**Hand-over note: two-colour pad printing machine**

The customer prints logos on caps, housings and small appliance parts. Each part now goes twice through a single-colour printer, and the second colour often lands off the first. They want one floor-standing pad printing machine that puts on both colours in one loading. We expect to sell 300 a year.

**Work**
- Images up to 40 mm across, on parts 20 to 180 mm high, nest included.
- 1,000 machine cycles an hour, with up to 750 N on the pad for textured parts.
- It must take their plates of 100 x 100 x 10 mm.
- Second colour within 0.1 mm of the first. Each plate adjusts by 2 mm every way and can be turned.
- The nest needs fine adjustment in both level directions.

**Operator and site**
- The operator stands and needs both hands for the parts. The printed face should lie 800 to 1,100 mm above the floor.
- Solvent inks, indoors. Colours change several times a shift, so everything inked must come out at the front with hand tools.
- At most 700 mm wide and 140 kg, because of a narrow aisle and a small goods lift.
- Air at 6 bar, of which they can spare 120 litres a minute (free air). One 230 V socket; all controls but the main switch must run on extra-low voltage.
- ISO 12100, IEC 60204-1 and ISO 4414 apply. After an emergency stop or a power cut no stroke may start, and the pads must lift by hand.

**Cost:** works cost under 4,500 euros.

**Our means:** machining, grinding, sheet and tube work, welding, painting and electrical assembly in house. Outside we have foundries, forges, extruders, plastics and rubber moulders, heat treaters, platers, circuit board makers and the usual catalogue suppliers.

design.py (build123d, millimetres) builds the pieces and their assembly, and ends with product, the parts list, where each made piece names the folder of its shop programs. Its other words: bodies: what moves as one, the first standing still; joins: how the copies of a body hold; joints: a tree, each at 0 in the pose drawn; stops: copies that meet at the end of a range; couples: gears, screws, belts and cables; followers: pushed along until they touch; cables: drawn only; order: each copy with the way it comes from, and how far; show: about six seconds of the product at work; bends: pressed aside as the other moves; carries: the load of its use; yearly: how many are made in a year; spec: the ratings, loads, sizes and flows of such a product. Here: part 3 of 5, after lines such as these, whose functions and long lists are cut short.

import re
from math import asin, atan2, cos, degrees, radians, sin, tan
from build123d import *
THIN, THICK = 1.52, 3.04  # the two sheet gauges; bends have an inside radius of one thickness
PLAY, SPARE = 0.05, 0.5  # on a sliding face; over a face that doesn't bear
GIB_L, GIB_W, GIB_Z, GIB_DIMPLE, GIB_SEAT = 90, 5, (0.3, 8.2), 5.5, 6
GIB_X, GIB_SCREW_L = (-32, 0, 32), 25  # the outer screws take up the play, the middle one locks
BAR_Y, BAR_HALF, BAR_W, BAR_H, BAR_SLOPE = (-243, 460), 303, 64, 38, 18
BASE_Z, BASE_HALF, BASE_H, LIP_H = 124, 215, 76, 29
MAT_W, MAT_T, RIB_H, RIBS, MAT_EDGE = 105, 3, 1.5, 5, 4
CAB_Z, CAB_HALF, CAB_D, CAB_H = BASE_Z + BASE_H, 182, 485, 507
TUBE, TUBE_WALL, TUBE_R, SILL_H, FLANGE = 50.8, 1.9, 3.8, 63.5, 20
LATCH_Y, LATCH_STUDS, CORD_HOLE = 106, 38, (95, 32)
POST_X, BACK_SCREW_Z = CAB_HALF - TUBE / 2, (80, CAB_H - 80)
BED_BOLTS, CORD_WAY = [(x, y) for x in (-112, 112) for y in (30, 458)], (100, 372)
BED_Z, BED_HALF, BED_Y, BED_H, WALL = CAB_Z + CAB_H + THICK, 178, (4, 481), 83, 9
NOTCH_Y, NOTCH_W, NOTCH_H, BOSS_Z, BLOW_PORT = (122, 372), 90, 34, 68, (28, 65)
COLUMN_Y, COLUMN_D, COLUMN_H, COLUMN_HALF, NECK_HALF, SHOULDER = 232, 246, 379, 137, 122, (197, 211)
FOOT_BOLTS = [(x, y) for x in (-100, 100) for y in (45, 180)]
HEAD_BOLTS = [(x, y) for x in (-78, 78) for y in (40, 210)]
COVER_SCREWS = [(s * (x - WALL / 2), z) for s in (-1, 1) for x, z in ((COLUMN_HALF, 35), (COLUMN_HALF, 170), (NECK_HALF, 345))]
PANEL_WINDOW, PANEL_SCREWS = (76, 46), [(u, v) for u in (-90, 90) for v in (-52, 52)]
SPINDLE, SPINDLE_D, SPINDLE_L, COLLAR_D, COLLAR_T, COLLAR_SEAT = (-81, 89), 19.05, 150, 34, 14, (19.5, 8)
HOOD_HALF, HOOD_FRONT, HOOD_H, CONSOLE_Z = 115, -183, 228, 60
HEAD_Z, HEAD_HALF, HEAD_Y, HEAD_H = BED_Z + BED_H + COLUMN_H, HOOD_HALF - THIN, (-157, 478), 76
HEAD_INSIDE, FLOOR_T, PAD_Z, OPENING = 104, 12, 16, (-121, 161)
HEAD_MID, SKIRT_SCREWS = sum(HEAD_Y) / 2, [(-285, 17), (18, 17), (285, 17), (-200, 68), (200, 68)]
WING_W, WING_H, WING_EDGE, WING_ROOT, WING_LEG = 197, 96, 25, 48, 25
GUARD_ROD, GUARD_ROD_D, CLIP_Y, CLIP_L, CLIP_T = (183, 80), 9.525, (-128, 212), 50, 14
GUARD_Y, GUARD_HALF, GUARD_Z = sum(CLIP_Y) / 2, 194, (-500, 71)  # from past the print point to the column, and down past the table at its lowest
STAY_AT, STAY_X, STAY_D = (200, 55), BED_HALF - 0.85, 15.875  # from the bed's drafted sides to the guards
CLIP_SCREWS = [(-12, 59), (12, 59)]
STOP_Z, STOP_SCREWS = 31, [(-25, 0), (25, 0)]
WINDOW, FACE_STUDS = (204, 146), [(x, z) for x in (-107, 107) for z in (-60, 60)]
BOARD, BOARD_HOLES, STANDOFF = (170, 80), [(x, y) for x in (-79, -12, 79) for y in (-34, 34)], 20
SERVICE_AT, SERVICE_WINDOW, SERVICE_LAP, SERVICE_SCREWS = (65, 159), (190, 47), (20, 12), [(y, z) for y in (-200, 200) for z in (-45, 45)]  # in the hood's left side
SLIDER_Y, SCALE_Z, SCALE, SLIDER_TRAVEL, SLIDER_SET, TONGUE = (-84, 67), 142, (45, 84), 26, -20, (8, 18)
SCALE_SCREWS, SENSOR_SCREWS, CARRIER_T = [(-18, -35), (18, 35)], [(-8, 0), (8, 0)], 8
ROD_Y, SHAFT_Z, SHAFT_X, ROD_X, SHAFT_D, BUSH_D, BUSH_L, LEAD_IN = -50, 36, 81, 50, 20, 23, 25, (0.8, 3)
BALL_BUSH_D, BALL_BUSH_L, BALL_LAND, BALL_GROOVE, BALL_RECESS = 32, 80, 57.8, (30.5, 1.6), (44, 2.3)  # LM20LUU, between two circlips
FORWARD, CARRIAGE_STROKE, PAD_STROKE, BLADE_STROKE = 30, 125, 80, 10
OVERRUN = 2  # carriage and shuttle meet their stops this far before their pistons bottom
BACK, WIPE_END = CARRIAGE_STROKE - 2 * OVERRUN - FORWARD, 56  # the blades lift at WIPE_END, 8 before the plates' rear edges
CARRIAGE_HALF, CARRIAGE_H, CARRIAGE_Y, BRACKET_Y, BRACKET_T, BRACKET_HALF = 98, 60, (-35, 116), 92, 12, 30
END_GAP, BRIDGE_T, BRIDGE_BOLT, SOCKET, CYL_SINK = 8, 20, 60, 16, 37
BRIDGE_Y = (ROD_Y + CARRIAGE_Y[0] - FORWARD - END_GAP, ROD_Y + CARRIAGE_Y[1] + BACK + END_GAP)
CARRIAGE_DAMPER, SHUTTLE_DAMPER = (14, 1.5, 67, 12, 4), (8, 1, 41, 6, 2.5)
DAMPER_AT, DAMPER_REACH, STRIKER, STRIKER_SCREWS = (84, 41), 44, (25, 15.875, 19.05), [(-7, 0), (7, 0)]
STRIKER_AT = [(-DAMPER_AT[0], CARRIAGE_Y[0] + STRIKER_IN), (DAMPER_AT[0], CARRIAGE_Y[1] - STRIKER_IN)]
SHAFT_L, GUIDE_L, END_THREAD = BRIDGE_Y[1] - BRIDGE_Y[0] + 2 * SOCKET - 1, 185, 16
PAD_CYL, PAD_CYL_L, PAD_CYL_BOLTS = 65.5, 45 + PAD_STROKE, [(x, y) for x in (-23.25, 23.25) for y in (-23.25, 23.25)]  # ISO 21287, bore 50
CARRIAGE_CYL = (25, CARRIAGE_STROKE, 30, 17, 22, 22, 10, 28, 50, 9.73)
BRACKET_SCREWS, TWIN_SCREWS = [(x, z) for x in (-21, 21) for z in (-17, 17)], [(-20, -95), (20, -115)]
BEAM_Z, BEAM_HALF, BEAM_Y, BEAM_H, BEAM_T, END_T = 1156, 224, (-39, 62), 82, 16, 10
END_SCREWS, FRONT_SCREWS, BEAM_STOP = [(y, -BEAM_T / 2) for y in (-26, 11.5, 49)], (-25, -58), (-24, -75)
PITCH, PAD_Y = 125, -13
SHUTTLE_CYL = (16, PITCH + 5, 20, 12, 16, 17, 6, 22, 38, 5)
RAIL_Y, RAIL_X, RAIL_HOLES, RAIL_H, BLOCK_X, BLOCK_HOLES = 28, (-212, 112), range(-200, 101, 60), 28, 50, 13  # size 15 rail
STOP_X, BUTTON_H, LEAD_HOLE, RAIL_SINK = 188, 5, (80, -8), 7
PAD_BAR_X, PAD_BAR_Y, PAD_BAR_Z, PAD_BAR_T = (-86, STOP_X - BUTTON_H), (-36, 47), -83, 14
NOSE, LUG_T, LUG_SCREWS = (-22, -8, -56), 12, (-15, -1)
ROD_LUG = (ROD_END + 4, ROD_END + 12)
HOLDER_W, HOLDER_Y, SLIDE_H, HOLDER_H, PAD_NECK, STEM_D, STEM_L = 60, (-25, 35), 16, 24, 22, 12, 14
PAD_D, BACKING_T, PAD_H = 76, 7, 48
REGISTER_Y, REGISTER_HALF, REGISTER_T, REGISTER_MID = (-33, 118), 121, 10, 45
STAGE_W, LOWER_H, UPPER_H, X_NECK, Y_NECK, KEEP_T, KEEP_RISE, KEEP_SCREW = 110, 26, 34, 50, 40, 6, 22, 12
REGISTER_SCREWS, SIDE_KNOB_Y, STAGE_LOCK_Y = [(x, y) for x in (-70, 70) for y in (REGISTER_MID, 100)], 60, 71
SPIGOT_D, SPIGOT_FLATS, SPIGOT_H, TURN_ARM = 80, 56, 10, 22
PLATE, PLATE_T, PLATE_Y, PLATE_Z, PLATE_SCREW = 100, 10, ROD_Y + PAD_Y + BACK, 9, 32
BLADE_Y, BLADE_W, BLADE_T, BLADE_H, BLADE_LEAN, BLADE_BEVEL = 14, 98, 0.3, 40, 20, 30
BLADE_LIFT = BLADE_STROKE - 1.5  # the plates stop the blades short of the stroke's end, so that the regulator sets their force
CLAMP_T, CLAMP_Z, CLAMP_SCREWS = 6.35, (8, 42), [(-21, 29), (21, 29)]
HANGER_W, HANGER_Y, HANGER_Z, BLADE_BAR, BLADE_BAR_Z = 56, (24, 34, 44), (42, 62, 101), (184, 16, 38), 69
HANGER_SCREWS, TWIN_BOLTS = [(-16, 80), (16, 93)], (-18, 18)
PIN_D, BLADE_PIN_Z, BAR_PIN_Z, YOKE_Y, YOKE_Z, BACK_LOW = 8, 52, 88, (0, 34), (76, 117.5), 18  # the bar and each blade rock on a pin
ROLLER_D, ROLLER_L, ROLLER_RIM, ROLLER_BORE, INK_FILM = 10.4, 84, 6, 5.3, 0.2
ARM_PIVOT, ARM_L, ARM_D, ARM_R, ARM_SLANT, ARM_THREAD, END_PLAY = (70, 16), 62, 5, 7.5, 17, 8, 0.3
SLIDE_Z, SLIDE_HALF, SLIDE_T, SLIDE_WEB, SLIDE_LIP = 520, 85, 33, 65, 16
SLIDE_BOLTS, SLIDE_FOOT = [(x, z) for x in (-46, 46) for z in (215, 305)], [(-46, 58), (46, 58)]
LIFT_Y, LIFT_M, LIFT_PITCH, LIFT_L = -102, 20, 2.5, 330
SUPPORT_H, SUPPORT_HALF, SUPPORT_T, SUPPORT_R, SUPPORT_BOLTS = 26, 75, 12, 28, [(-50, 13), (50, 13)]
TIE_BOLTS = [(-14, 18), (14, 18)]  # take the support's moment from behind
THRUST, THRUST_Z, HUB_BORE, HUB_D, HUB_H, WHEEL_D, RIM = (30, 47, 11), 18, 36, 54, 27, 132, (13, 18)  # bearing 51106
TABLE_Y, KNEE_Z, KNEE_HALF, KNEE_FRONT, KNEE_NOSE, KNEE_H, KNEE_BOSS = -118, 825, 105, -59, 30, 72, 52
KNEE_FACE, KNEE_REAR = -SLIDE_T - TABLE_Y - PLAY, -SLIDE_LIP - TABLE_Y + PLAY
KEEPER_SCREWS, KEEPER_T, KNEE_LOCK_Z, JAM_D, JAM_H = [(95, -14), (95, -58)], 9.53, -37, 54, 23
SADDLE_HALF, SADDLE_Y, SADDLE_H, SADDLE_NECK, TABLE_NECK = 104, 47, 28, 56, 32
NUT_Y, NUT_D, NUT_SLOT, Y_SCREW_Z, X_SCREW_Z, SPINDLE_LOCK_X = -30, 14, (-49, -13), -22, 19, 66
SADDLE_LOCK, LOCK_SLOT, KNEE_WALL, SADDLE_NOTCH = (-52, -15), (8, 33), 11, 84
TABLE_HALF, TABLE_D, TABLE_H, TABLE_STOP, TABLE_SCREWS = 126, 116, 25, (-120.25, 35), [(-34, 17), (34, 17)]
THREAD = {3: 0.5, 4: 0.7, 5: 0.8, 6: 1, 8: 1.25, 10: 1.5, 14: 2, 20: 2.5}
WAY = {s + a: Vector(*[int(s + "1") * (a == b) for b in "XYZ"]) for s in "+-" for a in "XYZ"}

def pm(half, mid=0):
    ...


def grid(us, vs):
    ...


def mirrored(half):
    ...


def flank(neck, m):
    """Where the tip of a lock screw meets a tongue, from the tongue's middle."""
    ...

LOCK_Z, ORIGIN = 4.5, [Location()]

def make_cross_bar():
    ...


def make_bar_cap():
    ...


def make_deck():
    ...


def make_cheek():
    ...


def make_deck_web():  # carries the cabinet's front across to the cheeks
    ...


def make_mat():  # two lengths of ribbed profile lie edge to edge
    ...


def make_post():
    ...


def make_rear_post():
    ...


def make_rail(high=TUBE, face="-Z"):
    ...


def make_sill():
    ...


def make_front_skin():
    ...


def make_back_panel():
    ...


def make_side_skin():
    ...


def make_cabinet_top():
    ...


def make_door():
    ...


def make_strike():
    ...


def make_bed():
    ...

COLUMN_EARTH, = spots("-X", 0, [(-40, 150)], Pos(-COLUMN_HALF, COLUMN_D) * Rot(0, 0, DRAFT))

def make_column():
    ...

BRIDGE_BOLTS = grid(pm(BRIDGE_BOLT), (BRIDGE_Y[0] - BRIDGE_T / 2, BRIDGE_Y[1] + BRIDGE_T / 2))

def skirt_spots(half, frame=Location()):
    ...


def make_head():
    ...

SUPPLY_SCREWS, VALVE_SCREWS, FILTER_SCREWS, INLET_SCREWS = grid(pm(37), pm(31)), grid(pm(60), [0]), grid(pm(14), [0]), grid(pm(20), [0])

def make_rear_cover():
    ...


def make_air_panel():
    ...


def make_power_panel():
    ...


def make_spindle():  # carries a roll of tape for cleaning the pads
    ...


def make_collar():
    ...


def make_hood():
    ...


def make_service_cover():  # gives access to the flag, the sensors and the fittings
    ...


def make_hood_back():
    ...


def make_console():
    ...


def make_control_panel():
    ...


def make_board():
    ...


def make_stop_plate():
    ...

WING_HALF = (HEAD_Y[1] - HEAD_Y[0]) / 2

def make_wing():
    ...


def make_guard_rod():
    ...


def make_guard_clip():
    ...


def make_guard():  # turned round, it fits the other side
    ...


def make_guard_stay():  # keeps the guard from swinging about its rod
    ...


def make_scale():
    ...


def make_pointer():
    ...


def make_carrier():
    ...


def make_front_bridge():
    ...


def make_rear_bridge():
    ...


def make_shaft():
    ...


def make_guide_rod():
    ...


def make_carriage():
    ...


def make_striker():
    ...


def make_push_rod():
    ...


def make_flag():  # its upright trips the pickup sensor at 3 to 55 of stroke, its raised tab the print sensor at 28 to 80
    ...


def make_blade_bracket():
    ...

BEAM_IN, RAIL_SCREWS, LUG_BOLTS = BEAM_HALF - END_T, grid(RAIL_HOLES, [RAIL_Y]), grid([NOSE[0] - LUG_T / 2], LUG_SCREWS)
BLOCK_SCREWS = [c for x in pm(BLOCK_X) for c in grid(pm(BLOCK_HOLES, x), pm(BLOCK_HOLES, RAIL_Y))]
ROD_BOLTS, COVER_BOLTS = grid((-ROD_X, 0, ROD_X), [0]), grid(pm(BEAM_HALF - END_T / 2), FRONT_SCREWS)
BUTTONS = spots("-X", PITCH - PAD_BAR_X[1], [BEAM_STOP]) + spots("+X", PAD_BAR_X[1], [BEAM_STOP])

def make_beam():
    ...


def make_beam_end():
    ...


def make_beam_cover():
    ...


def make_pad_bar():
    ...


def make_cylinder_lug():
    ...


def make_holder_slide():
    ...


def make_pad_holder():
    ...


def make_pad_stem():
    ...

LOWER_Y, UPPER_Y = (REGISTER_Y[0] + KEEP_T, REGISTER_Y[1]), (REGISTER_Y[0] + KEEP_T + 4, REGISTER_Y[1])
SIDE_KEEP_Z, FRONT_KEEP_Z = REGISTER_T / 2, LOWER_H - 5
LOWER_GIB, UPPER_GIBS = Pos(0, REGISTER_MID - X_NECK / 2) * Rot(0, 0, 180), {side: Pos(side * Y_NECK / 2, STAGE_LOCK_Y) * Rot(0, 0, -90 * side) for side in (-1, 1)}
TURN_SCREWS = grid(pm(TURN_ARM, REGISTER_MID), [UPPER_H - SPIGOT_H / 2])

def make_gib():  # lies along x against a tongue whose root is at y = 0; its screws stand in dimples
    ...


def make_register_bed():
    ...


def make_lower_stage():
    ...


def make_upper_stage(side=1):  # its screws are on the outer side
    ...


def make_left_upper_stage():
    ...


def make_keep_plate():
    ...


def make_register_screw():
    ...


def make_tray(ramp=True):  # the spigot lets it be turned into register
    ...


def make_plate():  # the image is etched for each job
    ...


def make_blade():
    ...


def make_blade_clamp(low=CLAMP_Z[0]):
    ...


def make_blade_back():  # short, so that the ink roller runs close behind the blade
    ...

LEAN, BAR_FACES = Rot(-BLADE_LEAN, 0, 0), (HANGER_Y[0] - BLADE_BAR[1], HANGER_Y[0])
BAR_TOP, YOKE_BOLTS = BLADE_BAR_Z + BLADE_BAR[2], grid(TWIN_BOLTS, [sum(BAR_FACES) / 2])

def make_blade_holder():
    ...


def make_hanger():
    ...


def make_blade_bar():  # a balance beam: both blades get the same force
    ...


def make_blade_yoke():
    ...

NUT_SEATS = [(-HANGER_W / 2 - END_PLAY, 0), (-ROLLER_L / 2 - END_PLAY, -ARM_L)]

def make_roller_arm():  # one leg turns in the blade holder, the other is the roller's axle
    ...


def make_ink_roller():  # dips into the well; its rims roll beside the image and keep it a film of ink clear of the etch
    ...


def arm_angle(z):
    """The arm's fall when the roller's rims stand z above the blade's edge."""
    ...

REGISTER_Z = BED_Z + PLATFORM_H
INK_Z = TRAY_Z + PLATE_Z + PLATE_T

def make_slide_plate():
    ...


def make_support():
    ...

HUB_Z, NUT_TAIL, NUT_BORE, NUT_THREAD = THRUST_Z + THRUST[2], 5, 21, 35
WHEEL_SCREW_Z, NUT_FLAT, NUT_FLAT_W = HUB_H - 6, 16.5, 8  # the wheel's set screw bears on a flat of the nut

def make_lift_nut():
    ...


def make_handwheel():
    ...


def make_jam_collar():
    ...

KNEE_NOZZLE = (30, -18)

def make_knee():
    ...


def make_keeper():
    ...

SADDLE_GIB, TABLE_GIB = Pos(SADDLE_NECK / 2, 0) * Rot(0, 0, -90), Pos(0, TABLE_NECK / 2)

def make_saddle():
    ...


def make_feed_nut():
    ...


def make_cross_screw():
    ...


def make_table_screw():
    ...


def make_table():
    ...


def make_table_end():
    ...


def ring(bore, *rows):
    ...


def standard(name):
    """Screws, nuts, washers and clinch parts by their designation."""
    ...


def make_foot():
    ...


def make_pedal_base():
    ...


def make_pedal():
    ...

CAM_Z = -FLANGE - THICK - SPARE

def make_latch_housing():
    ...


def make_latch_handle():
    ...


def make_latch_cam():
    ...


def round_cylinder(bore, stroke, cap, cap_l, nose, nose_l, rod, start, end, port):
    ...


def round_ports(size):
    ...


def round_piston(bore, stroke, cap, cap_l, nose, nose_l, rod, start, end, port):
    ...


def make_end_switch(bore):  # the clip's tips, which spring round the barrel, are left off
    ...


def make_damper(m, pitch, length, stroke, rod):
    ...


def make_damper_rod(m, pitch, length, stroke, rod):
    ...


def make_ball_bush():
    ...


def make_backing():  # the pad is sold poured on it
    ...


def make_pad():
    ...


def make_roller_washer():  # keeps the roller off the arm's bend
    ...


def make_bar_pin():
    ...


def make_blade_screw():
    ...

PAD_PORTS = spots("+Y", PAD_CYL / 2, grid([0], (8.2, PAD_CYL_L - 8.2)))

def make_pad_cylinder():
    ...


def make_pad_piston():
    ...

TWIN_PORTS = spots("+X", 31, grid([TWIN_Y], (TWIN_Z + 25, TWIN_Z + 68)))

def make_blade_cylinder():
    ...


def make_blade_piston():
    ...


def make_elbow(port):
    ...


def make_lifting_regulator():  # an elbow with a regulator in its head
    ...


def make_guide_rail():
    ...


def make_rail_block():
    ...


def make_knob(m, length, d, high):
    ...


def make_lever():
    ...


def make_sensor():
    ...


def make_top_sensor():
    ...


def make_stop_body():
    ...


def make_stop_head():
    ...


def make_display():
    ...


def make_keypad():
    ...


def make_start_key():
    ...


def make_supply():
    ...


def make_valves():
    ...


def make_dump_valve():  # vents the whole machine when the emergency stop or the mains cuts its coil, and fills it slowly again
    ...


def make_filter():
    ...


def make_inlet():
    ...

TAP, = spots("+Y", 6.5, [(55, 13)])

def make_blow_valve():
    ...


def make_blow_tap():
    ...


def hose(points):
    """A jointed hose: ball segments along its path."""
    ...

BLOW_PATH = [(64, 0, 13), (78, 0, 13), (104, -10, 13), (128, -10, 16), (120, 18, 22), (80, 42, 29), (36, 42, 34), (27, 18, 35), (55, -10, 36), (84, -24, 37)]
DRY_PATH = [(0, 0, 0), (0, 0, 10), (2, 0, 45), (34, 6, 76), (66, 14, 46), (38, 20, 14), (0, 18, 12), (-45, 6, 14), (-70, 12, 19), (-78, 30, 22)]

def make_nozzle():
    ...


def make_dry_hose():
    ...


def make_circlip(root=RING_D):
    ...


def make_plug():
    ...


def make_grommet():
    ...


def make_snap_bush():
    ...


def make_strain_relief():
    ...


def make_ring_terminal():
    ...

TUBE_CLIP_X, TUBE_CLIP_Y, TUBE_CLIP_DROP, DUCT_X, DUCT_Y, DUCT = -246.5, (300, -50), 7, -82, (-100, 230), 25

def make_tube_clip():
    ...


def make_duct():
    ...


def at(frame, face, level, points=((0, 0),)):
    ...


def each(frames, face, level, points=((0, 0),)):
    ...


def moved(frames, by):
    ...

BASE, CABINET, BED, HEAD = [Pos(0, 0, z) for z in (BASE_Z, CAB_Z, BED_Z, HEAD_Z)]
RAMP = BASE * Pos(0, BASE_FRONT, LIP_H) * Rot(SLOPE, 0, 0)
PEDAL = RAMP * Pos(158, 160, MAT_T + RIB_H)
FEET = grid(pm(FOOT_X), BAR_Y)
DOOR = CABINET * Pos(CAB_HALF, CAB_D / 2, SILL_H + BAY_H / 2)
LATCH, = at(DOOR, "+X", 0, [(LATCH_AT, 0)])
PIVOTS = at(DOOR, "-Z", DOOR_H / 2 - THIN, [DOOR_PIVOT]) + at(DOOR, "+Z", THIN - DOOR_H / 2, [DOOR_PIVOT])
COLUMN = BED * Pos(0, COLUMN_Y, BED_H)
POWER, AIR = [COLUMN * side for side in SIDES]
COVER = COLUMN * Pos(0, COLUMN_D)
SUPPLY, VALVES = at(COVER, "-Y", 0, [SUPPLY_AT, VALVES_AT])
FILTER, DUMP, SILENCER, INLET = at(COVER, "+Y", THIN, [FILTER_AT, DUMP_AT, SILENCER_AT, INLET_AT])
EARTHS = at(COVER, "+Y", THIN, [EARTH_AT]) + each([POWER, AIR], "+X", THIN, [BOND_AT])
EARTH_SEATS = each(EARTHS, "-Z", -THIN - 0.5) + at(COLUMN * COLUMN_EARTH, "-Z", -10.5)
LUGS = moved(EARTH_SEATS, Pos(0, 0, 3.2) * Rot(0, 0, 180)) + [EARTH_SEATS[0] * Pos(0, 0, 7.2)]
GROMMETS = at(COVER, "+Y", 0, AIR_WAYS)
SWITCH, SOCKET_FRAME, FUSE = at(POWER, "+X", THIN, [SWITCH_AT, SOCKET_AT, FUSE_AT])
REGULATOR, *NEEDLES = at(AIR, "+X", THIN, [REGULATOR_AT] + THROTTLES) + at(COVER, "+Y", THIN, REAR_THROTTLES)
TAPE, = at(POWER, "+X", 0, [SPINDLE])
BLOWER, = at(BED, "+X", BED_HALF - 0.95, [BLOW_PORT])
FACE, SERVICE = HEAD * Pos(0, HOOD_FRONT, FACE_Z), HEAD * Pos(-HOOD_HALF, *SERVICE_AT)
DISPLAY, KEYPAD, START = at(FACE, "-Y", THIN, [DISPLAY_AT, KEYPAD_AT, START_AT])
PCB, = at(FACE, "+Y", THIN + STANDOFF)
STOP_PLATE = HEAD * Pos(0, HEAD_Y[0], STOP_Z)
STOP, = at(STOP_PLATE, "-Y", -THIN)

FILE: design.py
SCALES = [HEAD * Pos(HOOD_HALF, y, SCALE_Z) for y in SLIDER_Y]
SLIDERS = moved(SCALES, Pos(0, 0, SLIDER_SET))

WINGS = [HEAD * Pos(0, HEAD_MID) * Rot(0, 0, turn) * Pos(HOOD_HALF, 0) for turn in (0, 180)]
TUBE_CLIPS, ROOF = at(HEAD, "+Z", WING_H - THICK, grid([TUBE_CLIP_X], TUBE_CLIP_Y)), HEAD * Pos(DUCT_X, 0, HOOD_H - THIN)
GUARD_X = HOOD_HALF + GUARD_ROD[0]
CLIPS = [HEAD * Pos(s * GUARD_X, y) * Rot(0, 0, 90 - 90 * s) for s in (1, -1) for y in CLIP_Y]
GUARD_FACE, STAYS = GUARD_X - CLIP_T / 2, at(BED, "+X", STAY_X, [STAY_AT]) + at(BED, "-X", -STAY_X, [STAY_AT])
CARRIAGE, BEAM = HEAD * Pos(0, ROD_Y, SHAFT_Z), Pos(0, ROD_Y, BEAM_Z)
BRIDGES = [HEAD * Pos(0, y, SHAFT_Z) * Rot(0, 0, turn) for y, turn in zip(BRIDGE_Y, (180, 0))]
DRIVE, = at(BRIDGES[1], "-Y", BRIDGE_T)
PRESS = CARRIAGE * Pos(0, 0, CARRIAGE_H / 2)
SHIFT = at(BEAM, "-X", NOSE[0], [NOSE[1:]])[0] * Rot(0, 0, 90)
BALL_BUSHES = at(CARRIAGE, "+Z", -BALL_RECESS[1] / 2, grid(pm(ROD_X), [0]))
STRIKERS = at(PRESS, "+Z", STRIKER[2] / 2, STRIKER_AT)
CARRIAGE_STOPS = each(BRIDGES, "-Y", -DAMPER_REACH, [DAMPER_AT])
SHUTTLE_STOPS = at(BEAM, "+X", -STOP_X, [BEAM_STOP]) + at(BEAM, "-X", STOP_X, [BEAM_STOP])


def over_piston(cylinder, size, strokes):
    """Places on the barrel where the piston's magnet stands, so far from the inner end stop."""
    return [cylinder * Pos(0, 0, OVERRUN + out - size[1] - 1.5 * size[3] - 6) for out in strokes]


CARRIAGE_SWITCHES = over_piston(DRIVE, CARRIAGE_CYL, (BACK + FORWARD, BACK - WIPE_END, 0))
SHUTTLE_SWITCHES = over_piston(SHIFT, SHUTTLE_CYL, (0, PITCH))
BIG_ELBOWS = [DRIVE * c * Rot(0, 0, turn) for c, turn in zip(round_ports(CARRIAGE_CYL), (90, 0))] + [PRESS * c * Rot(0, 0, 180) for c in PAD_PORTS]
SMALL_ELBOWS = [SHIFT * c * Rot(0, 0, -90) for c in round_ports(SHUTTLE_CYL)] + [CARRIAGE * c * Rot(0, 0, turn) for c, turn in zip(TWIN_PORTS, (70, 100))]
HOLDERS = [BEAM * Pos(x, PAD_Y, PAD_BAR_Z) for x in pm(PITCH / 2)]
BLOCKS = moved(HOLDERS, Pos(0, 0, -SLIDE_H))
BLADE = Pos(0, BLADE_Y, INK_Z + BLADE_LIFT)
HANGERS = [BLADE * Pos(x, 0) for x in pm(PITCH / 2)]
BLADES, BLADE_PINS = moved(HANGERS, LEAN), each(HANGERS, "-Y", HANGER_Y[1], [(0, BLADE_PIN_Z)])
BAR_PIN, = at(BLADE, "-Y", BAR_FACES[1] + PLAY, [(0, BAR_PIN_Z)])

ARMS = [hanger * Pos(0, *ARM_PIVOT) * Rot(arm_angle(-BLADE_LIFT), 0, 0) * Rot(0, turn, 0) for hanger, turn in zip(HANGERS, (0, 180))]
ROLLERS = each(ARMS, "+X", 0, [(-ARM_L, 0)])
REGISTER = Pos(0, 0, REGISTER_Z)
LOWERS = [REGISTER * Pos(x, 0, REGISTER_T) for x in pm(PITCH / 2)]
UPPERS, TRAYS = moved(LOWERS, Pos(0, 0, LOWER_H)), moved(LOWERS, Pos(0, 0, LOWER_H + UPPER_H))
KEEPS = ([at(REGISTER, "-X", -REGISTER_HALF, [(SIDE_KNOB_Y, SIDE_KEEP_Z)])[0] * Rot(0, 0, 180)] + at(REGISTER, "+X", REGISTER_HALF, [(SIDE_KNOB_Y, SIDE_KEEP_Z)])
         + each(LOWERS, "-Y", LOWER_Y[0], [(0, FRONT_KEEP_Z)]))
KNOBS = moved(KEEPS, Pos(0, KEEP_RISE, KEEP_T))
SLIDE, SUPPORT, KNEE = Pos(0, 0, SLIDE_Z), Pos(0, LIFT_Y, SLIDE_Z), Pos(0, TABLE_Y, KNEE_Z)

WHEEL, BOSS, TABLE = SUPPORT * Pos(0, 0, HUB_Z + 1), Pos(0, LIFT_Y, KNEE_Z - KNEE_BOSS), KNEE * Pos(0, 0, SADDLE_H)
FEEDS = at(KNEE, "-Y", KNEE_FRONT, [(0, Y_SCREW_Z)]) + at(KNEE, "+X", TABLE_HALF, [(0, X_SCREW_Z)])
GIBS = moved(LOWERS, LOWER_GIB) + [stage * gib for stage, gib in zip(UPPERS, UPPER_GIBS.values())] + [KNEE * SADDLE_GIB, TABLE * TABLE_GIB]
DRYER, = at(KNEE, "-X", 0.1 - KNEE_HALF, [KNEE_NOZZLE])
CLIP_SEAT = 0.85  # from the journal's end to the far side of its E-clip


def outer(frames, level, points):
    """On the outer side of the left and of the right stage."""
    return at(frames[0], "-X", -level, points) + at(frames[1], "+X", level, points)


# Standard parts: designation and places. Medium thread-locker goes on the door pivots, the gib screws, and the fixing screws and
# cylinder threads of carriage, beam and blade bar, and PTFE tape on the plates' set screws
STANDARD = {
    "Foot nut": ("ISO4032 M14", at(BASE, "-Z", -THICK, FEET) + at(BASE, "+Z", 2.5, FEET)),
    "Foot washer": ("ISO7089 M14", at(BASE, "+Z", 0, FEET)),
    "Skin nut": ("CLINCH M6", at(SLIDE, "+Y", THIN, SLIDE_FOOT)),
    "Back screw": ("TAPPING 4.2x9.5", at(CABINET, "+Y", CAB_D + THIN, grid(pm(POST_X), BACK_SCREW_Z))),
    "Door nut": ("CLINCH M5", PIVOTS),
    "Door pivot": ("ISO4017 M5x12", moved(PIVOTS, Pos(0, 0, 2))),
    "Latch nut": ("ISO4032 M4", at(LATCH, "-Z", -THIN, grid([0], pm(LATCH_STUDS)))),
    "Cam screw": ("ISO7380 M4x8", at(LATCH, "-Z", CAM_Z - 3)),
    "Bed screw": ("ISO4762 M10x20", at(BED, "-Z", -THICK, BED_BOLTS)),
    "Column screw": ("ISO4762 M10x30", at(COLUMN, "-Z", BOSS_Z - BED_H, FOOT_BOLTS)),
    "Head screw": ("ISO4762 M10x30", at(COLUMN, "+Z", COLUMN_H + PAD_Z, HEAD_BOLTS)),
    "Panel screw": ("ISO7380 M4x10", each([POWER, AIR], "+X", THIN, PANEL_SCREWS)),
    "Cover screw": ("ISO7380 M4x10", at(COVER, "+Y", THIN, COVER_SCREWS)),
    "Supply washer": ("ISO7089 M3", at(SUPPLY, "-Z", -THIN, SUPPLY_SCREWS)),
    "Supply screw": ("ISO7380 M3x4", at(SUPPLY, "-Z", -THIN - 0.5, SUPPLY_SCREWS)),
    "Valve screw": ("ISO7380 M4x10", at(VALVES, "-Z", -THIN, VALVE_SCREWS)),
    "Filter screw": ("ISO7380 M4x10", each([FILTER, DUMP], "-Z", -THIN, FILTER_SCREWS)),
    "Inlet screw": ("ISO10642 M3x10", at(INLET, "+Z", 3, INLET_SCREWS)),
    "Inlet nut": ("ISO4032 M3", at(INLET, "-Z", -THIN, INLET_SCREWS)),
    "Main earth screw": ("ISO7380 M4x16", EARTHS[:1]),
    "Earth screw": ("ISO7380 M4x12", EARTHS[1:]),
    "Earth washer": ("DIN6798 M4", each(EARTHS, "-Z", -THIN)),  # bites into bare metal: the powder coat is masked round each earth stud
    "Column earth screw": ("ISO7380 M4x20", [COLUMN * COLUMN_EARTH]),
    "Earth nut": ("ISO4032 M4", EARTH_SEATS + moved(LUGS, Pos(0, 0, 0.8))),
    "Spindle stud": ("ROD M8x30", at(TAPE, "+Z", 21)),
    "Spindle screw": ("ISO7380 M8x20", at(TAPE, "+Z", SPINDLE_L + 12)),
    "Face stud": ("STUD M3x8", at(FACE, "+Y", 0, FACE_STUDS)),
    "Face nut": ("ISO4032 M3", at(FACE, "+Y", 2 * THIN, FACE_STUDS)),
    "Standoff": (f"STANDOFF M3x{STANDOFF}", at(FACE, "+Y", THIN, BOARD_HOLES)),
    "Board screw": ("ISO7380 M3x8", at(PCB, "+Z", 1.6, BOARD_HOLES)),
    "Hood nut": ("CLINCH M4", at(SERVICE, "+X", THIN, SERVICE_SCREWS)),
    "Service screw": ("ISO7380 M4x8", at(SERVICE, "-X", -THIN, SERVICE_SCREWS)),
    "Stop plate screw": ("ISO7380 M3x8", at(STOP_PLATE, "-Y", -THIN, STOP_SCREWS)),
    "Scale washer": ("ISO7089 M3", each(SCALES, "-X", -THIN, SCALE_SCREWS)),
    "Scale screw": ("ISO7380 M3x5", each(SCALES, "-X", -THIN - 0.5, SCALE_SCREWS)),
    "Sensor screw": ("ISO4762 M3x16", each(SLIDERS, "-X", -THIN - CARRIER_T - 10, SENSOR_SCREWS)),
    "Skirt screw": ("ISO7380 M5x12", skirt_spots(HOOD_HALF + THICK, HEAD)),
    "Guard rod screw": ("ISO7380 M5x12", each(WINGS, "-Y", -WING_HALF, [GUARD_ROD]) + each(WINGS, "+Y", WING_HALF, [GUARD_ROD])),
    "Guard screw": ("ISO7380 M4x12", each(CLIPS, "-X", -CLIP_T / 2 - THIN, CLIP_SCREWS)),
    "Stay stud": ("ROD M8x30", each(STAYS, "+Z", 17)),
    "Stay screw": ("ISO7380 M8x16", each(STAYS, "+Z", GUARD_FACE - STAY_X)),
    "Clip set screw": ("ISO4026 M4x25", each(CLIPS, "-Z", GUARD_ROD[1] - GUARD_ROD_D / 2 - 25)),
    "Bridge screw": ("ISO4762 M8x55", at(HEAD, "+Z", 2 * SHAFT_Z - PAD_Z, BRIDGE_BOLTS)),
    "Shaft set screw": ("ISO4026 M6x10", each(BRIDGES, "-Z", -SHAFT_D / 2 - 9.99, grid(pm(SHAFT_X), [SOCKET / 2]))),
    "Carriage stop nut": ("ISO4035 M14x1.5", each(BRIDGES, "-Y", 0, [DAMPER_AT])),
    "Striker screw": ("ISO4762 M5x30", each(STRIKERS, "+Z", STRIKER[2] / 2, STRIKER_SCREWS)),
    "Cylinder screw": ("ISO4762 M8x35", at(CARRIAGE, "-Z", CYL_SINK - CARRIAGE_H / 2, PAD_CYL_BOLTS)),
    "Bracket screw": ("ISO4762 M6x25", at(CARRIAGE, "+Y", BRACKET_Y + BRACKET_T, BRACKET_SCREWS)),
    "Drive nut": ("ISO4035 M10x1.25", at(CARRIAGE, "+Y", BRACKET_Y + BRACKET_T)),
    "Blade cylinder screw": ("ISO4762 M5x20", at(CARRIAGE, "+Y", BRACKET_Y + BRACKET_T, TWIN_SCREWS)),
    "Yoke screw": ("ISO4762 M5x12", at(BLADE, "-Z", BAR_TOP + SPARE + 5, YOKE_BOLTS)),
    "Hanger screw": ("ISO4762 M5x25", each(HANGERS, "-Y", BAR_FACES[0], HANGER_SCREWS)),
    "Clamp screw": ("ISO7380 M4x20", each(BLADES, "-Y", -BLADE_T - CLAMP_T, CLAMP_SCREWS)),
    "Arm nut": ("ISO7040 M5", [c for arm in ARMS for x, y in NUT_SEATS for c in at(arm, "-X", x, [(y, 0)])]),
    "Rod screw": ("ISO4762 M8x20", at(BEAM, "-Z", 9 - BEAM_T, ROD_BOLTS)),
    "Flag screw": ("ISO4762 M8x16", at(BEAM, "+Z", GUIDE_L + THICK, [(ROD_X, 0)])),
    "Rail screw": ("ISO4762 M5x16", at(BEAM, "+Z", -RAIL_SINK, RAIL_SCREWS)),
    "Lug screw": ("ISO4762 M5x25", at(BEAM, "+Z", 0, LUG_BOLTS)),
    "Lug nut": ("ISO4035 M6", at(BEAM, "+X", ROD_LUG[1], [NOSE[1:]]) + at(BEAM, "-X", ROD_LUG[0], [NOSE[1:]])),
    "Block screw": ("ISO4762 M4x25", at(BEAM, "-Z", PAD_BAR_Z + 18, BLOCK_SCREWS)),
    "Beam end screw": ("ISO7380 M5x20", outer([BEAM] * 2, BEAM_HALF, END_SCREWS)),
    "Shuttle stop nut": ("ISO4035 M8x1", outer([BEAM] * 2, BEAM_HALF, [BEAM_STOP])),
    "Beam cover screw": ("ISO4762 M4x10", at(BEAM, "-Y", BEAM_Y[0] - THIN, COVER_BOLTS)),
    "Slide set screw": ("ISO4026 M4x12", each(HOLDERS, "-Y", -flank(PAD_NECK, 4) - 12, [(0, -LOCK_Z)])),
    "Holder set screw": ("ISO4026 M4x16", each(BLOCKS, "+X", flank(PAD_NECK, 4) + 16, [(12, -LOCK_Z)])),
    "Stem set screw": ("ISO4026 M6x20", each(BLOCKS, "-Y", -STEM_D / 2 - 19.98, [(0, STEM_L / 2 - HOLDER_H)])),
    "Register bed screw": ("ISO4762 M6x16", at(REGISTER, "+Z", 3.5, REGISTER_SCREWS)),
    "Keep screw": ("ISO4762 M4x14", each(KEEPS, "+Z", KEEP_T, grid(pm(KEEP_SCREW), [0]))),
    "Register clip": ("DIN6799 4", moved(KNOBS, Pos(0, 0, -KEEP_T - CLIP_SEAT) * Rot(0, 0, -90))),
    "Gib screw": (f"ISO4026 M5x{GIB_SCREW_L}", each(GIBS, "+Y", GIB_SEAT + GIB_SCREW_L, grid(GIB_X[::2], [LOCK_Z]))),
    "Base set screw": (f"ISO4026 M5x{GIB_SCREW_L}", each(GIBS[:2], "+Y", GIB_SEAT + GIB_SCREW_L, [(0, LOCK_Z)])),
    "Stage set screw": (f"ISO4026 M5x{GIB_SCREW_L}", each(GIBS[2:4], "+Y", GIB_SEAT + GIB_SCREW_L, [(0, LOCK_Z)])),
    "Tray set screw": ("ISO4026 M6x30", outer(UPPERS, SPIGOT_FLATS / 2 + 30, TURN_SCREWS)),
    "Plate set screw": ("ISO4026 M5x16", each(TRAYS, "-Y", PLATE_Y - PLATE / 2 - 16, grid(pm(PLATE_SCREW), [PLATE_Z + PLATE_T / 2]))),
    "Slide screw": ("ISO4762 M8x35", at(SLIDE, "-Y", 12 - SLIDE_T, SLIDE_BOLTS)),
    "Slide foot screw": ("ISO4762 M6x30", at(SLIDE, "-Y", 10 - SLIDE_T, SLIDE_FOOT)),
    "Support screw": ("ISO4762 M8x25", at(SLIDE, "-Y", -SLIDE_T - SUPPORT_T, SUPPORT_BOLTS)),
    "Tie screw": ("ISO4762 M8x35", at(SLIDE, "+Y", -10, TIE_BOLTS)),
    "Wheel set screw": ("ISO4026 M5x10", at(WHEEL, "-X", -NUT_FLAT - 10, [(0, WHEEL_SCREW_Z)])),
    "Lift screw": (f"ROD M{LIFT_M}x{LIFT_L}", at(BOSS, "+Z", 22)),
    "Keeper screw": ("ISO7380 M6x20", at(KNEE, "+Y", KNEE_REAR + KEEPER_T, mirrored(KEEPER_SCREWS))),
    "Knee set screw": ("ISO4026 M6x20", at(KNEE, "+X", SLIDE_HALF + 20, [((KNEE_FACE + KNEE_REAR) / 2, KNEE_LOCK_Z)])),
    "Feed clip": ("DIN6799 6", moved(FEEDS, Pos(0, 0, -END_T - CLIP_SEAT) * Rot(0, 0, -90))),
    "Table end screw": ("ISO4762 M5x16", at(TABLE, "+X", TABLE_HALF - 5, TABLE_SCREWS)),
    "Table stop": ("ISO4762 M5x8", at(TABLE, "-Z", 0, [TABLE_STOP])),
}


def copies(shape, places):
    return [place * shape for place in places]


def fit(name):
    return copies(standard(STANDARD[name][0]), STANDARD[name][1])


if __name__ == "__main__":
    blow_hose, blow_tip = hose(BLOW_PATH)
    assembly = Compound(children=[
        *copies(make_cross_bar(), [BASE * Pos(0, y) for y in BAR_Y]),  # Cross bar
        *copies(make_bar_cap(), [BASE * Pos(0, y) * Rot(0, 0, turn) * Pos(BAR_HALF, 0) for y in BAR_Y for turn in (180, 0)]),  # Bar cap
        BASE * make_deck(),  # Deck-1
        *copies(make_cheek(), [BASE * Pos(x, 0) for x in pm(BASE_HALF - THICK / 2)]),  # Cheek
        BASE * make_deck_web(),  # Deck web-1
        *copies(make_mat(), [RAMP * Pos(0, 5 + i * MAT_W) for i in range(2)]),  # Mat

        *copies(make_post(), [CABINET * Pos(x, TUBE / 2) for x in pm(POST_X)]),  # Post
        *copies(make_rear_post(), [CABINET * Pos(x, CAB_D - TUBE / 2) * Rot(0, 0, 180) for x in pm(POST_X)]),  # Rear post
        *copies(make_rail(), [CABINET * Pos(x, TUBE, CAB_H - TUBE / 2) for x in pm(POST_X)]),  # Rail
        *copies(make_sill(), [CABINET * Pos(x, TUBE, SILL_H / 2) for x in pm(POST_X)]),  # Sill
        CABINET * make_front_skin(),  # Front skin-1
        CABINET * Pos(0, CAB_D) * make_back_panel(),  # Back panel-1
        CABINET * Pos(-CAB_HALF, CAB_D / 2, SILL_H) * Rot(0, 0, -90) * make_side_skin(),  # Side skin-1
        CABINET * Pos(0, 0, CAB_H) * make_cabinet_top(),  # Cabinet top-1
        DOOR * make_door(),  # Door-1

        DOOR * Pos(-FLANGE, TUBE - CAB_D / 2) * make_strike(),  # Strike-1
        *copies(ring(5.3, (10, -THIN - 3.2, -THIN)), PIVOTS),  # Door spacer
        LATCH * make_latch_housing(),  # Latch housing-1
        LATCH * make_latch_handle(),  # Latch handle-1
        LATCH * make_latch_cam(),  # Latch cam-1
        *copies(make_foot(), [Pos(*c) for c in FEET]),  # Foot
        PEDAL * make_pedal_base(),  # Pedal base-1
        PEDAL * make_pedal(),  # Pedal-1
        at(CABINET, "-Y", 0, [CORD_HOLE])[0] * make_strain_relief(),  # Strain relief-1
        BED * Pos(*CORD_WAY) * make_snap_bush(),  # Snap bush-1
        *copies(make_grommet(), GROMMETS),  # Grommet
        *copies(make_ring_terminal(), LUGS),  # Ring terminal
        BED * make_bed(),  # Bed-1
        COLUMN * make_column(),  # Column-1
        HEAD * make_head(),  # Head-1
        COVER * make_rear_cover(),  # Rear cover-1
        SUPPLY * make_supply(),  # Power supply-1
        VALVES * make_valves(),  # Valve island-1
        FILTER * make_filter(),  # Filter regulator-1
        DUMP * make_dump_valve(),  # Dump valve-1
        SILENCER * ring(0, (20, 0, 6), (16, -22, 40)),  # Silencer-1
        INLET * make_inlet(),  # Mains inlet-1
        AIR * make_air_panel(),  # Air panel-1
        REGULATOR * ring(0, (42, -55, -THIN), (36, -THIN, 10), (33, 10, 48)),  # Blade regulator-1
        REGULATOR * ring(36, (44, 0, 6)),  # Regulator nut-1
        *copies(ring(0, (16, -30, -THIN), (10, -THIN, 5), (8, 5, 11)), NEEDLES),  # Throttle
        *copies(ring(10, (14, 0, 3)), NEEDLES),  # Throttle nut
        POWER * make_power_panel(),  # Power panel-1
        SWITCH * ring(0, (20, 0, 6), (16, -25, 0), (15, 6, 28)),  # Main switch-1
        FUSE * ring(0, (21, 0, 12), (16, -30, 0)),  # Fuse holder-1
        SOCKET_FRAME * ring(0, (19, 0, 2), (16, -10, 8)),  # Pedal socket-1
        SOCKET_FRAME * make_plug(),  # Pedal plug-1
        *copies(ring(16, (21, -THIN - 3, -THIN)), [SWITCH, SOCKET_FRAME, FUSE, SILENCER]),  # Panel nut
        TAPE * Pos(0, 0, 6) * make_spindle(),  # Tape spindle-1
        *copies(make_collar(), [TAPE] + at(TAPE, "-Z", SPINDLE_L + 12)),  # Collar
        BLOWER * make_blow_valve(),  # Blow valve-1
        BLOWER * TAP * make_blow_tap(),  # Blow tap-1
        BLOWER * blow_hose,  # Blow hose-1
        DRYER * make_dry_hose(),  # Drying hose-1
        BLOWER * blow_tip * make_nozzle(),  # Blow nozzle-1
        DRYER * hose(DRY_PATH)[1] * make_nozzle(),  # Drying nozzle-1
        HEAD * make_hood(),  # Hood-1
        HEAD * Pos(0, HEAD_Y[1]) * make_hood_back(),  # Hood back-1
        SERVICE * make_service_cover(),  # Service cover-1
        ROOF * make_duct(),  # Cable duct-1
        FACE * make_console(),  # Console-1
        FACE * Pos(0, THIN) * make_control_panel(),  # Control panel-1
        PCB * make_board(),  # Control board-1
        DISPLAY * make_display(),  # Display-1
        KEYPAD * make_keypad(),  # Keypad-1
        START * make_start_key(),  # Start key-1
        STOP_PLATE * make_stop_plate(),  # Stop plate-1
        STOP * make_stop_body(),  # Emergency stop body-1
        STOP * make_stop_head(),  # Emergency stop head-1
        STOP * ring(22, (29, -THIN - 6, -THIN)),  # Emergency stop nut-1
        *copies(make_scale(), SCALES),  # Depth scale
        *copies(make_pointer(), moved(SLIDERS, Pos(THICK, 0))),  # Pointer
        *copies(make_carrier(), moved(SLIDERS, Pos(-THIN, 0))),  # Sensor carrier
        *copies(make_sensor(), moved(SLIDERS, Pos(-THIN - CARRIER_T, 0))),  # Depth sensor
        *copies(make_knob(5, 12, 25, 16), each(SLIDERS, "+X", 2 * THICK)),  # Depth knob
        *copies(make_wing(), WINGS),  # Wing
        *copies(make_tube_clip(), TUBE_CLIPS),  # Tube clip
        *copies(make_guard_rod(), each(WINGS, "+Y", 0, [GUARD_ROD])),  # Guard rod
        *copies(make_guard_clip(), CLIPS),  # Guard clip
        *copies(make_guard(), [HEAD * Pos(s * GUARD_FACE, GUARD_Y) * Rot(0, 0, 90 - 90 * s) for s in (1, -1)]),  # Guard
        *copies(make_guard_stay(), STAYS),  # Guard stay
        BRIDGES[0] * make_front_bridge(),  # Front bridge-1
        BRIDGES[1] * make_rear_bridge(),  # Rear bridge-1
        *copies(make_damper(*CARRIAGE_DAMPER), CARRIAGE_STOPS),  # Carriage stop
        *copies(make_damper_rod(*CARRIAGE_DAMPER), CARRIAGE_STOPS),  # Carriage stop rod
        *copies(make_striker(), STRIKERS),  # Striker
        *copies(make_shaft(), at(BRIDGES[1], "-Y", SOCKET - SPARE, grid(pm(SHAFT_X), [0]))),  # Shaft
        CARRIAGE * make_carriage(),  # Carriage-1
        *copies(ring(SHAFT_D, (BUSH_D + PLAY, -BUSH_L, 0)), at(CARRIAGE, "-Y", CARRIAGE_Y[0], grid(pm(SHAFT_X), [0])) + at(CARRIAGE, "+Y", CARRIAGE_Y[1], grid(pm(SHAFT_X), [0]))),  # Bush
        *copies(make_ball_bush(), BALL_BUSHES),  # Ball bush
        *copies(make_circlip(BALL_GROOVE[0]), each(BALL_BUSHES, "+Z", 0.2 - BALL_LAND / 2) + each(BALL_BUSHES, "-Z", BALL_LAND / 2 - 0.2)),  # Bush circlip
        DRIVE * round_cylinder(*CARRIAGE_CYL),  # Carriage cylinder-1
        DRIVE * Pos(0, 0, BACK + OVERRUN) * round_piston(*CARRIAGE_CYL),  # Carriage piston-1
        *copies(make_end_switch(CARRIAGE_CYL[0]), CARRIAGE_SWITCHES),  # Carriage switch
        PRESS * make_pad_cylinder(),  # Pad cylinder-1
        PRESS * make_pad_piston(),  # Pad piston-1
        PRESS * make_top_sensor(),  # Top sensor-1
        *copies(make_elbow(9.73), BIG_ELBOWS[:2] + BIG_ELBOWS[3:]),  # Large elbow
        BIG_ELBOWS[2] * make_lifting_regulator(),  # Lifting regulator-1
        *copies(make_elbow(5), SMALL_ELBOWS),  # Small elbow
        CARRIAGE * Pos(0, BRACKET_Y) * make_blade_bracket(),  # Blade bracket-1
        CARRIAGE * make_blade_cylinder(),  # Blade cylinder-1
        CARRIAGE * make_blade_piston(),  # Blade piston-1
        BLADE * make_blade_yoke(),  # Blade yoke-1
        BAR_PIN * make_bar_pin(),  # Shoulder screw-1
        BLADE * make_blade_bar(),  # Blade bar-1
        *copies(make_hanger(), HANGERS),  # Hanger
        *copies(make_blade_screw(), BLADE_PINS),  # Blade screw
        *copies(make_blade_holder(), HANGERS),  # Blade holder
        *copies(make_blade(), moved(BLADES, Rot(90, 0, 0))),  # Doctor blade
        *copies(make_blade_back(), BLADES),  # Blade back
        *copies(make_blade_clamp(), moved(BLADES, Pos(0, -BLADE_T - CLAMP_T))),  # Blade clamp
        *copies(make_roller_arm(), ARMS),  # Roller arm
        *copies(make_ink_roller(), ROLLERS),  # Ink roller
        *copies(make_roller_washer(), moved(ROLLERS, Pos(0, 0, ROLLER_L / 2 + END_PLAY))),  # Roller washer
        BEAM * make_push_rod(),  # Push rod-1
        *copies(make_guide_rod(), at(BEAM, "+Z", 0, grid(pm(ROD_X), [0]))),  # Guide rod
        BEAM * Pos(ROD_X, 0, GUIDE_L) * make_flag(),  # Flag-1
        BEAM * make_beam(),  # Beam-1
        *copies(make_beam_end(), [BEAM * Pos(x, 0) for x in pm(BEAM_HALF - END_T / 2)]),  # Beam end
        BEAM * Pos(0, BEAM_Y[0]) * make_beam_cover(),  # Beam cover-1
        BEAM * make_guide_rail(),  # Guide rail-1
        *copies(make_rail_block(), [BEAM * Pos(x, 0) for x in pm(BLOCK_X)]),  # Rail block
        BEAM * make_pad_bar(),  # Pad bar-1
        *copies(ring(0, (4.01, -6, 0), (6, 0, BUTTON_H)), [BEAM * c for c in BUTTONS]),  # Rest button
        *copies(make_damper(*SHUTTLE_DAMPER), SHUTTLE_STOPS),  # Shuttle stop
        *copies(make_damper_rod(*SHUTTLE_DAMPER), [SHUTTLE_STOPS[0], SHUTTLE_STOPS[1] * Pos(0, 0, -SHUTTLE_DAMPER[3])]),  # Shuttle stop rod
        BEAM * make_cylinder_lug(),  # Cylinder lug-1
        SHIFT * round_cylinder(*SHUTTLE_CYL),  # Shuttle cylinder-1
        SHIFT * Pos(0, 0, OVERRUN) * round_piston(*SHUTTLE_CYL),  # Shuttle piston-1
        *copies(make_end_switch(SHUTTLE_CYL[0]), SHUTTLE_SWITCHES),  # Shuttle switch
        *copies(make_holder_slide(), HOLDERS),  # Holder slide
        *copies(make_pad_holder(), BLOCKS),  # Pad holder
        *copies(make_pad_stem(), moved(BLOCKS, Pos(0, 0, -HOLDER_H))),  # Pad stem
        *copies(make_backing(), moved(BLOCKS, Pos(0, 0, -HOLDER_H))),  # Pad backing
        *copies(make_pad(), moved(BLOCKS, Pos(0, 0, -HOLDER_H - BACKING_T))),  # Pad
        REGISTER * make_register_bed(),  # Register bed-1
        *copies(make_lower_stage(), LOWERS),  # Lower stage
        UPPERS[0] * make_left_upper_stage(),  # Left upper stage-1
        UPPERS[1] * make_upper_stage(),  # Upper stage-1
        *copies(make_gib(), GIBS),  # Gib
        *copies(make_keep_plate(), KEEPS),  # Keep plate
        *copies(make_register_screw(), KNOBS),  # Register screw
        *copies(make_tray(), TRAYS),  # Ink tray
        *copies(make_plate(), moved(TRAYS, Pos(0, PLATE_Y, PLATE_Z))),  # Printing plate
        SLIDE * make_slide_plate(),  # Slide plate-1
        SUPPORT * make_support(),  # Screw support-1
        SUPPORT * ring(32, (THRUST[1], THRUST_Z, HUB_Z - 3.7)),  # Thrust housing washer-1
        SUPPORT * ring(THRUST[0], (THRUST[1] - 0.2, HUB_Z - 3.7, HUB_Z)),  # Thrust shaft washer-1
        SUPPORT * make_lift_nut(),  # Lift nut-1
        SUPPORT * make_circlip(),  # Circlip-1

        WHEEL * make_handwheel(),  # Handwheel-1
        BOSS * Pos(0, 0, -JAM_H) * make_jam_collar(),  # Jam collar-1
        KNEE * make_knee(),  # Knee-1
        *copies(make_keeper(), [KNEE * Pos(0, KNEE_REAR), KNEE * Pos(0, KNEE_REAR, -KNEE_H) * Rot(0, 180, 0)]),  # Keeper
        KNEE * make_saddle(),  # Saddle-1
        KNEE * Pos(0, NUT_Y, Y_SCREW_Z) * make_feed_nut(),  # Feed nut-1
        FEEDS[0] * make_cross_screw(),  # Cross screw-1
        FEEDS[1] * make_table_screw(),  # Table screw-1
        *copies(make_knob(6, 45, 16, 9), at(KNEE, "-Y", -49, [(SPINDLE_LOCK_X, X_SCREW_Z)])),  # Thumb screw

        at(KNEE, "-Z", -KNEE_WALL, [SADDLE_LOCK])[0] * make_knob(6, 20, 25, 16),  # Saddle knob-1
        TABLE * make_table(),  # Table-1
        TABLE * Pos(TABLE_HALF - END_T, 0) * make_table_end(),  # Table end-1
        at(TABLE, "-Y", -flank(TABLE_NECK, 5) - 45, [(0, LOCK_Z)])[0] * Rot(0, 0, 12) * make_lever(),  # Clamping lever-1
        *fit("Foot nut"),  # Foot nut
        *fit("Foot washer"),  # Foot washer
        *fit("Skin nut"),  # Skin nut
        *fit("Back screw"),  # Back screw
        *fit("Door nut"),  # Door nut
        *fit("Door pivot"),  # Door pivot
        *fit("Latch nut"),  # Latch nut
        *fit("Cam screw"),  # Cam screw
        *fit("Bed screw"),  # Bed screw
        *fit("Column screw"),  # Column screw
        *fit("Head screw"),  # Head screw
        *fit("Panel screw"),  # Panel screw
        *fit("Cover screw"),  # Cover screw
        *fit("Supply washer"),  # Supply washer
        *fit("Supply screw"),  # Supply screw
        *fit("Valve screw"),  # Valve screw
        *fit("Filter screw"),  # Filter screw
        *fit("Inlet screw"),  # Inlet screw
        *fit("Inlet nut"),  # Inlet nut
        *fit("Main earth screw"),  # Main earth screw
        *fit("Earth screw"),  # Earth screw
        *fit("Earth washer"),  # Earth washer
        *fit("Column earth screw"),  # Column earth screw
        *fit("Earth nut"),  # Earth nut
        *fit("Spindle stud"),  # Spindle stud
        *fit("Spindle screw"),  # Spindle screw
        *fit("Face stud"),  # Face stud
        *fit("Face nut"),  # Face nut
        *fit("Standoff"),  # Standoff
        *fit("Board screw"),  # Board screw
        *fit("Hood nut"),  # Hood nut
        *fit("Service screw"),  # Service screw
        *fit("Stop plate screw"),  # Stop plate screw
        *fit("Scale washer"),  # Scale washer
        *fit("Scale screw"),  # Scale screw
        *fit("Sensor screw"),  # Sensor screw
        *fit("Skirt screw"),  # Skirt screw
        *fit("Guard rod screw"),  # Guard rod screw
        *fit("Guard screw"),  # Guard screw
        *fit("Stay stud"),  # Stay stud
        *fit("Stay screw"),  # Stay screw
        *fit("Clip set screw"),  # Clip set screw
        *fit("Bridge screw"),  # Bridge screw
        *fit("Shaft set screw"),  # Shaft set screw
        *fit("Carriage stop nut"),  # Carriage stop nut
        *fit("Striker screw"),  # Striker screw
        *fit("Cylinder screw"),  # Cylinder screw
        *fit("Bracket screw"),  # Bracket screw
        *fit("Drive nut"),  # Drive nut
        *fit("Blade cylinder screw"),  # Blade cylinder screw
        *fit("Yoke screw"),  # Yoke screw
        *fit("Hanger screw"),  # Hanger screw
        *fit("Clamp screw"),  # Clamp screw
        *fit("Arm nut"),  # Arm nut
        *fit("Rod screw"),  # Rod screw
        *fit("Flag screw"),  # Flag screw
        *fit("Rail screw"),  # Rail screw
        *fit("Lug screw"),  # Lug screw
        *fit("Lug nut"),  # Lug nut
        *fit("Block screw"),  # Block screw
        *fit("Beam end screw"),  # Beam end screw
        *fit("Shuttle stop nut"),  # Shuttle stop nut
        *fit("Beam cover screw"),  # Beam cover screw
        *fit("Slide set screw"),  # Slide set screw
        *fit("Holder set screw"),  # Holder set screw
        *fit("Stem set screw"),  # Stem set screw
        *fit("Register bed screw"),  # Register bed screw
        *fit("Keep screw"),  # Keep screw
        *fit("Register clip"),  # Register clip
        *fit("Gib screw"),  # Gib screw
        *fit("Base set screw"),  # Base set screw
        *fit("Stage set screw"),  # Stage set screw
        *fit("Tray set screw"),  # Tray set screw
        *fit("Plate set screw"),  # Plate set screw
        *fit("Slide screw"),  # Slide screw
        *fit("Slide foot screw"),  # Slide foot screw
        *fit("Support screw"),  # Support screw
        *fit("Tie screw"),  # Tie screw
        *fit("Wheel set screw"),  # Wheel set screw
        *fit("Lift screw"),  # Lift screw
        *fit("Keeper screw"),  # Keeper screw
        *fit("Knee set screw"),  # Knee set screw
        *fit("Feed clip"),  # Feed clip
        *fit("Table end screw"),  # Table end screw
        *fit("Table stop"),  # Table stop
    ])


# ---- The product
def made(material, finish, names):
    return {n: {"folder": n.lower().replace(" ", "_"), "material": material, "finish": finish} for n in names.split(", ")}


def male(d, pitch, a, b, x=0, y=0):
    return {"male": True, "d": d, "pitch": pitch, "from": [x, y, a], "to": [x, y, b]}


def female(places, d, depth, pitch=None):
    return [{"male": False, "d": d, "pitch": pitch or THREAD[d], "from": c.position, "to": (c * Pos(0, 0, -depth)).position} for c in places]


def bought(name, material, finish, grams, *threads):
    return {"bought": name, "material": material, "finish": finish, "grams": grams, **({"threads": list(threads)} if threads else {})}


def n(name, *numbers):
    """Copies by number; all of them, for a standard part without numbers."""
    return [f"{name}-{i}" for i in numbers or range(1, len(STANDARD[name][1]) + 1 if name in STANDARD else 2)]


def ones(names):
    return [c for name in names.split(", ") for c in n(name)]


def twos(names):
    return [c for name in names.split(", ") for c in n(name, 1, 2)]


def axis(place, local=(0, 0, 1)):
    return (place * Pos(*local)).position - place.position


def put(what, way=None, travel=30):
    return {"put": ones(what) if isinstance(what, str) else what, **({"from": WAY.get(way, way) if isinstance(way, str) else way, "travel": travel} if way is not None else {})}


def drive(name, *numbers, travel=0):
    """Standard parts go in along their own axes; clips go on from the side."""
    size, places = STANDARD[name]
    local, ways = (-1, 0, 0) if size.startswith("DIN6799") else (0, 0, -1) if size.startswith("ST") else (0, 0, 1), {}
    for i in numbers or range(1, len(places) + 1):
        ways.setdefault(tuple(round(v, 4) + 0 for v in axis(places[i - 1], local)), []).append(f"{name}-{i}")
    length = float(size.split("x")[1]) if "x" in size else 0
    return [put(names, way, travel or max(length, 15) + 5) for way, names in ways.items()]


def earthing(stud, *lugs):
    """A stud and its nut, then each ring terminal under a nut of its own."""
    return stud + drive("Earth nut", lugs[0]) + [s for i in lugs for s in [put(n("Ring terminal", i), axis(LUGS[i - 1]), 20), *drive("Earth nut", i + 4)]]


def from_behind(names, first, x):
    """Through the cabinet's open back."""
    return {"put": names, "path": [first, (x, 0, 0), (0, CAB_D + 50, 0)]}


def group(name, steps, way=None, travel=30, path=None):
    return [{"group": name, "steps": steps}, {"put": ["@" + name], "path": path} if path else put(["@" + name], way, travel)]


def joint(name, kind, on, place, way, limits=None, **more):
    return {"name": name, "type": kind, "on": on, "moves": name, "at": place.position, "axis": WAY[way] if isinstance(way, str) else way,
            **({"range": list(limits)} if limits else {}), **more}


def end(body, place, point=(0, 0, 0), way=(0, 0, 1)):
    return [body, (place * Pos(*point)).position, axis(place, way)]


def via(*points, body="frame"):
    return [[body, c[:3], WAY[c[3]]] for c in points]


def cable(d, finish, *runs):
    return {"d": d, "finish": finish, "through": [c for run in runs for c in (run if isinstance(run[0], list) else [run])]}


def back(c):
    return [c[0], c[1], -c[2]]


GREY, ANODISED, BLACK = "#a3b7c1 paint", "anodised aluminium", "black plastic"
SHUTTLE_NAME, CARRIAGE_NAME = [f"round air cylinder {c[0]} x {c[1]}, ISO 6432, magnetic piston" for c in (SHUTTLE_CYL, CARRIAGE_CYL)]
PAD_FORCE = 1178
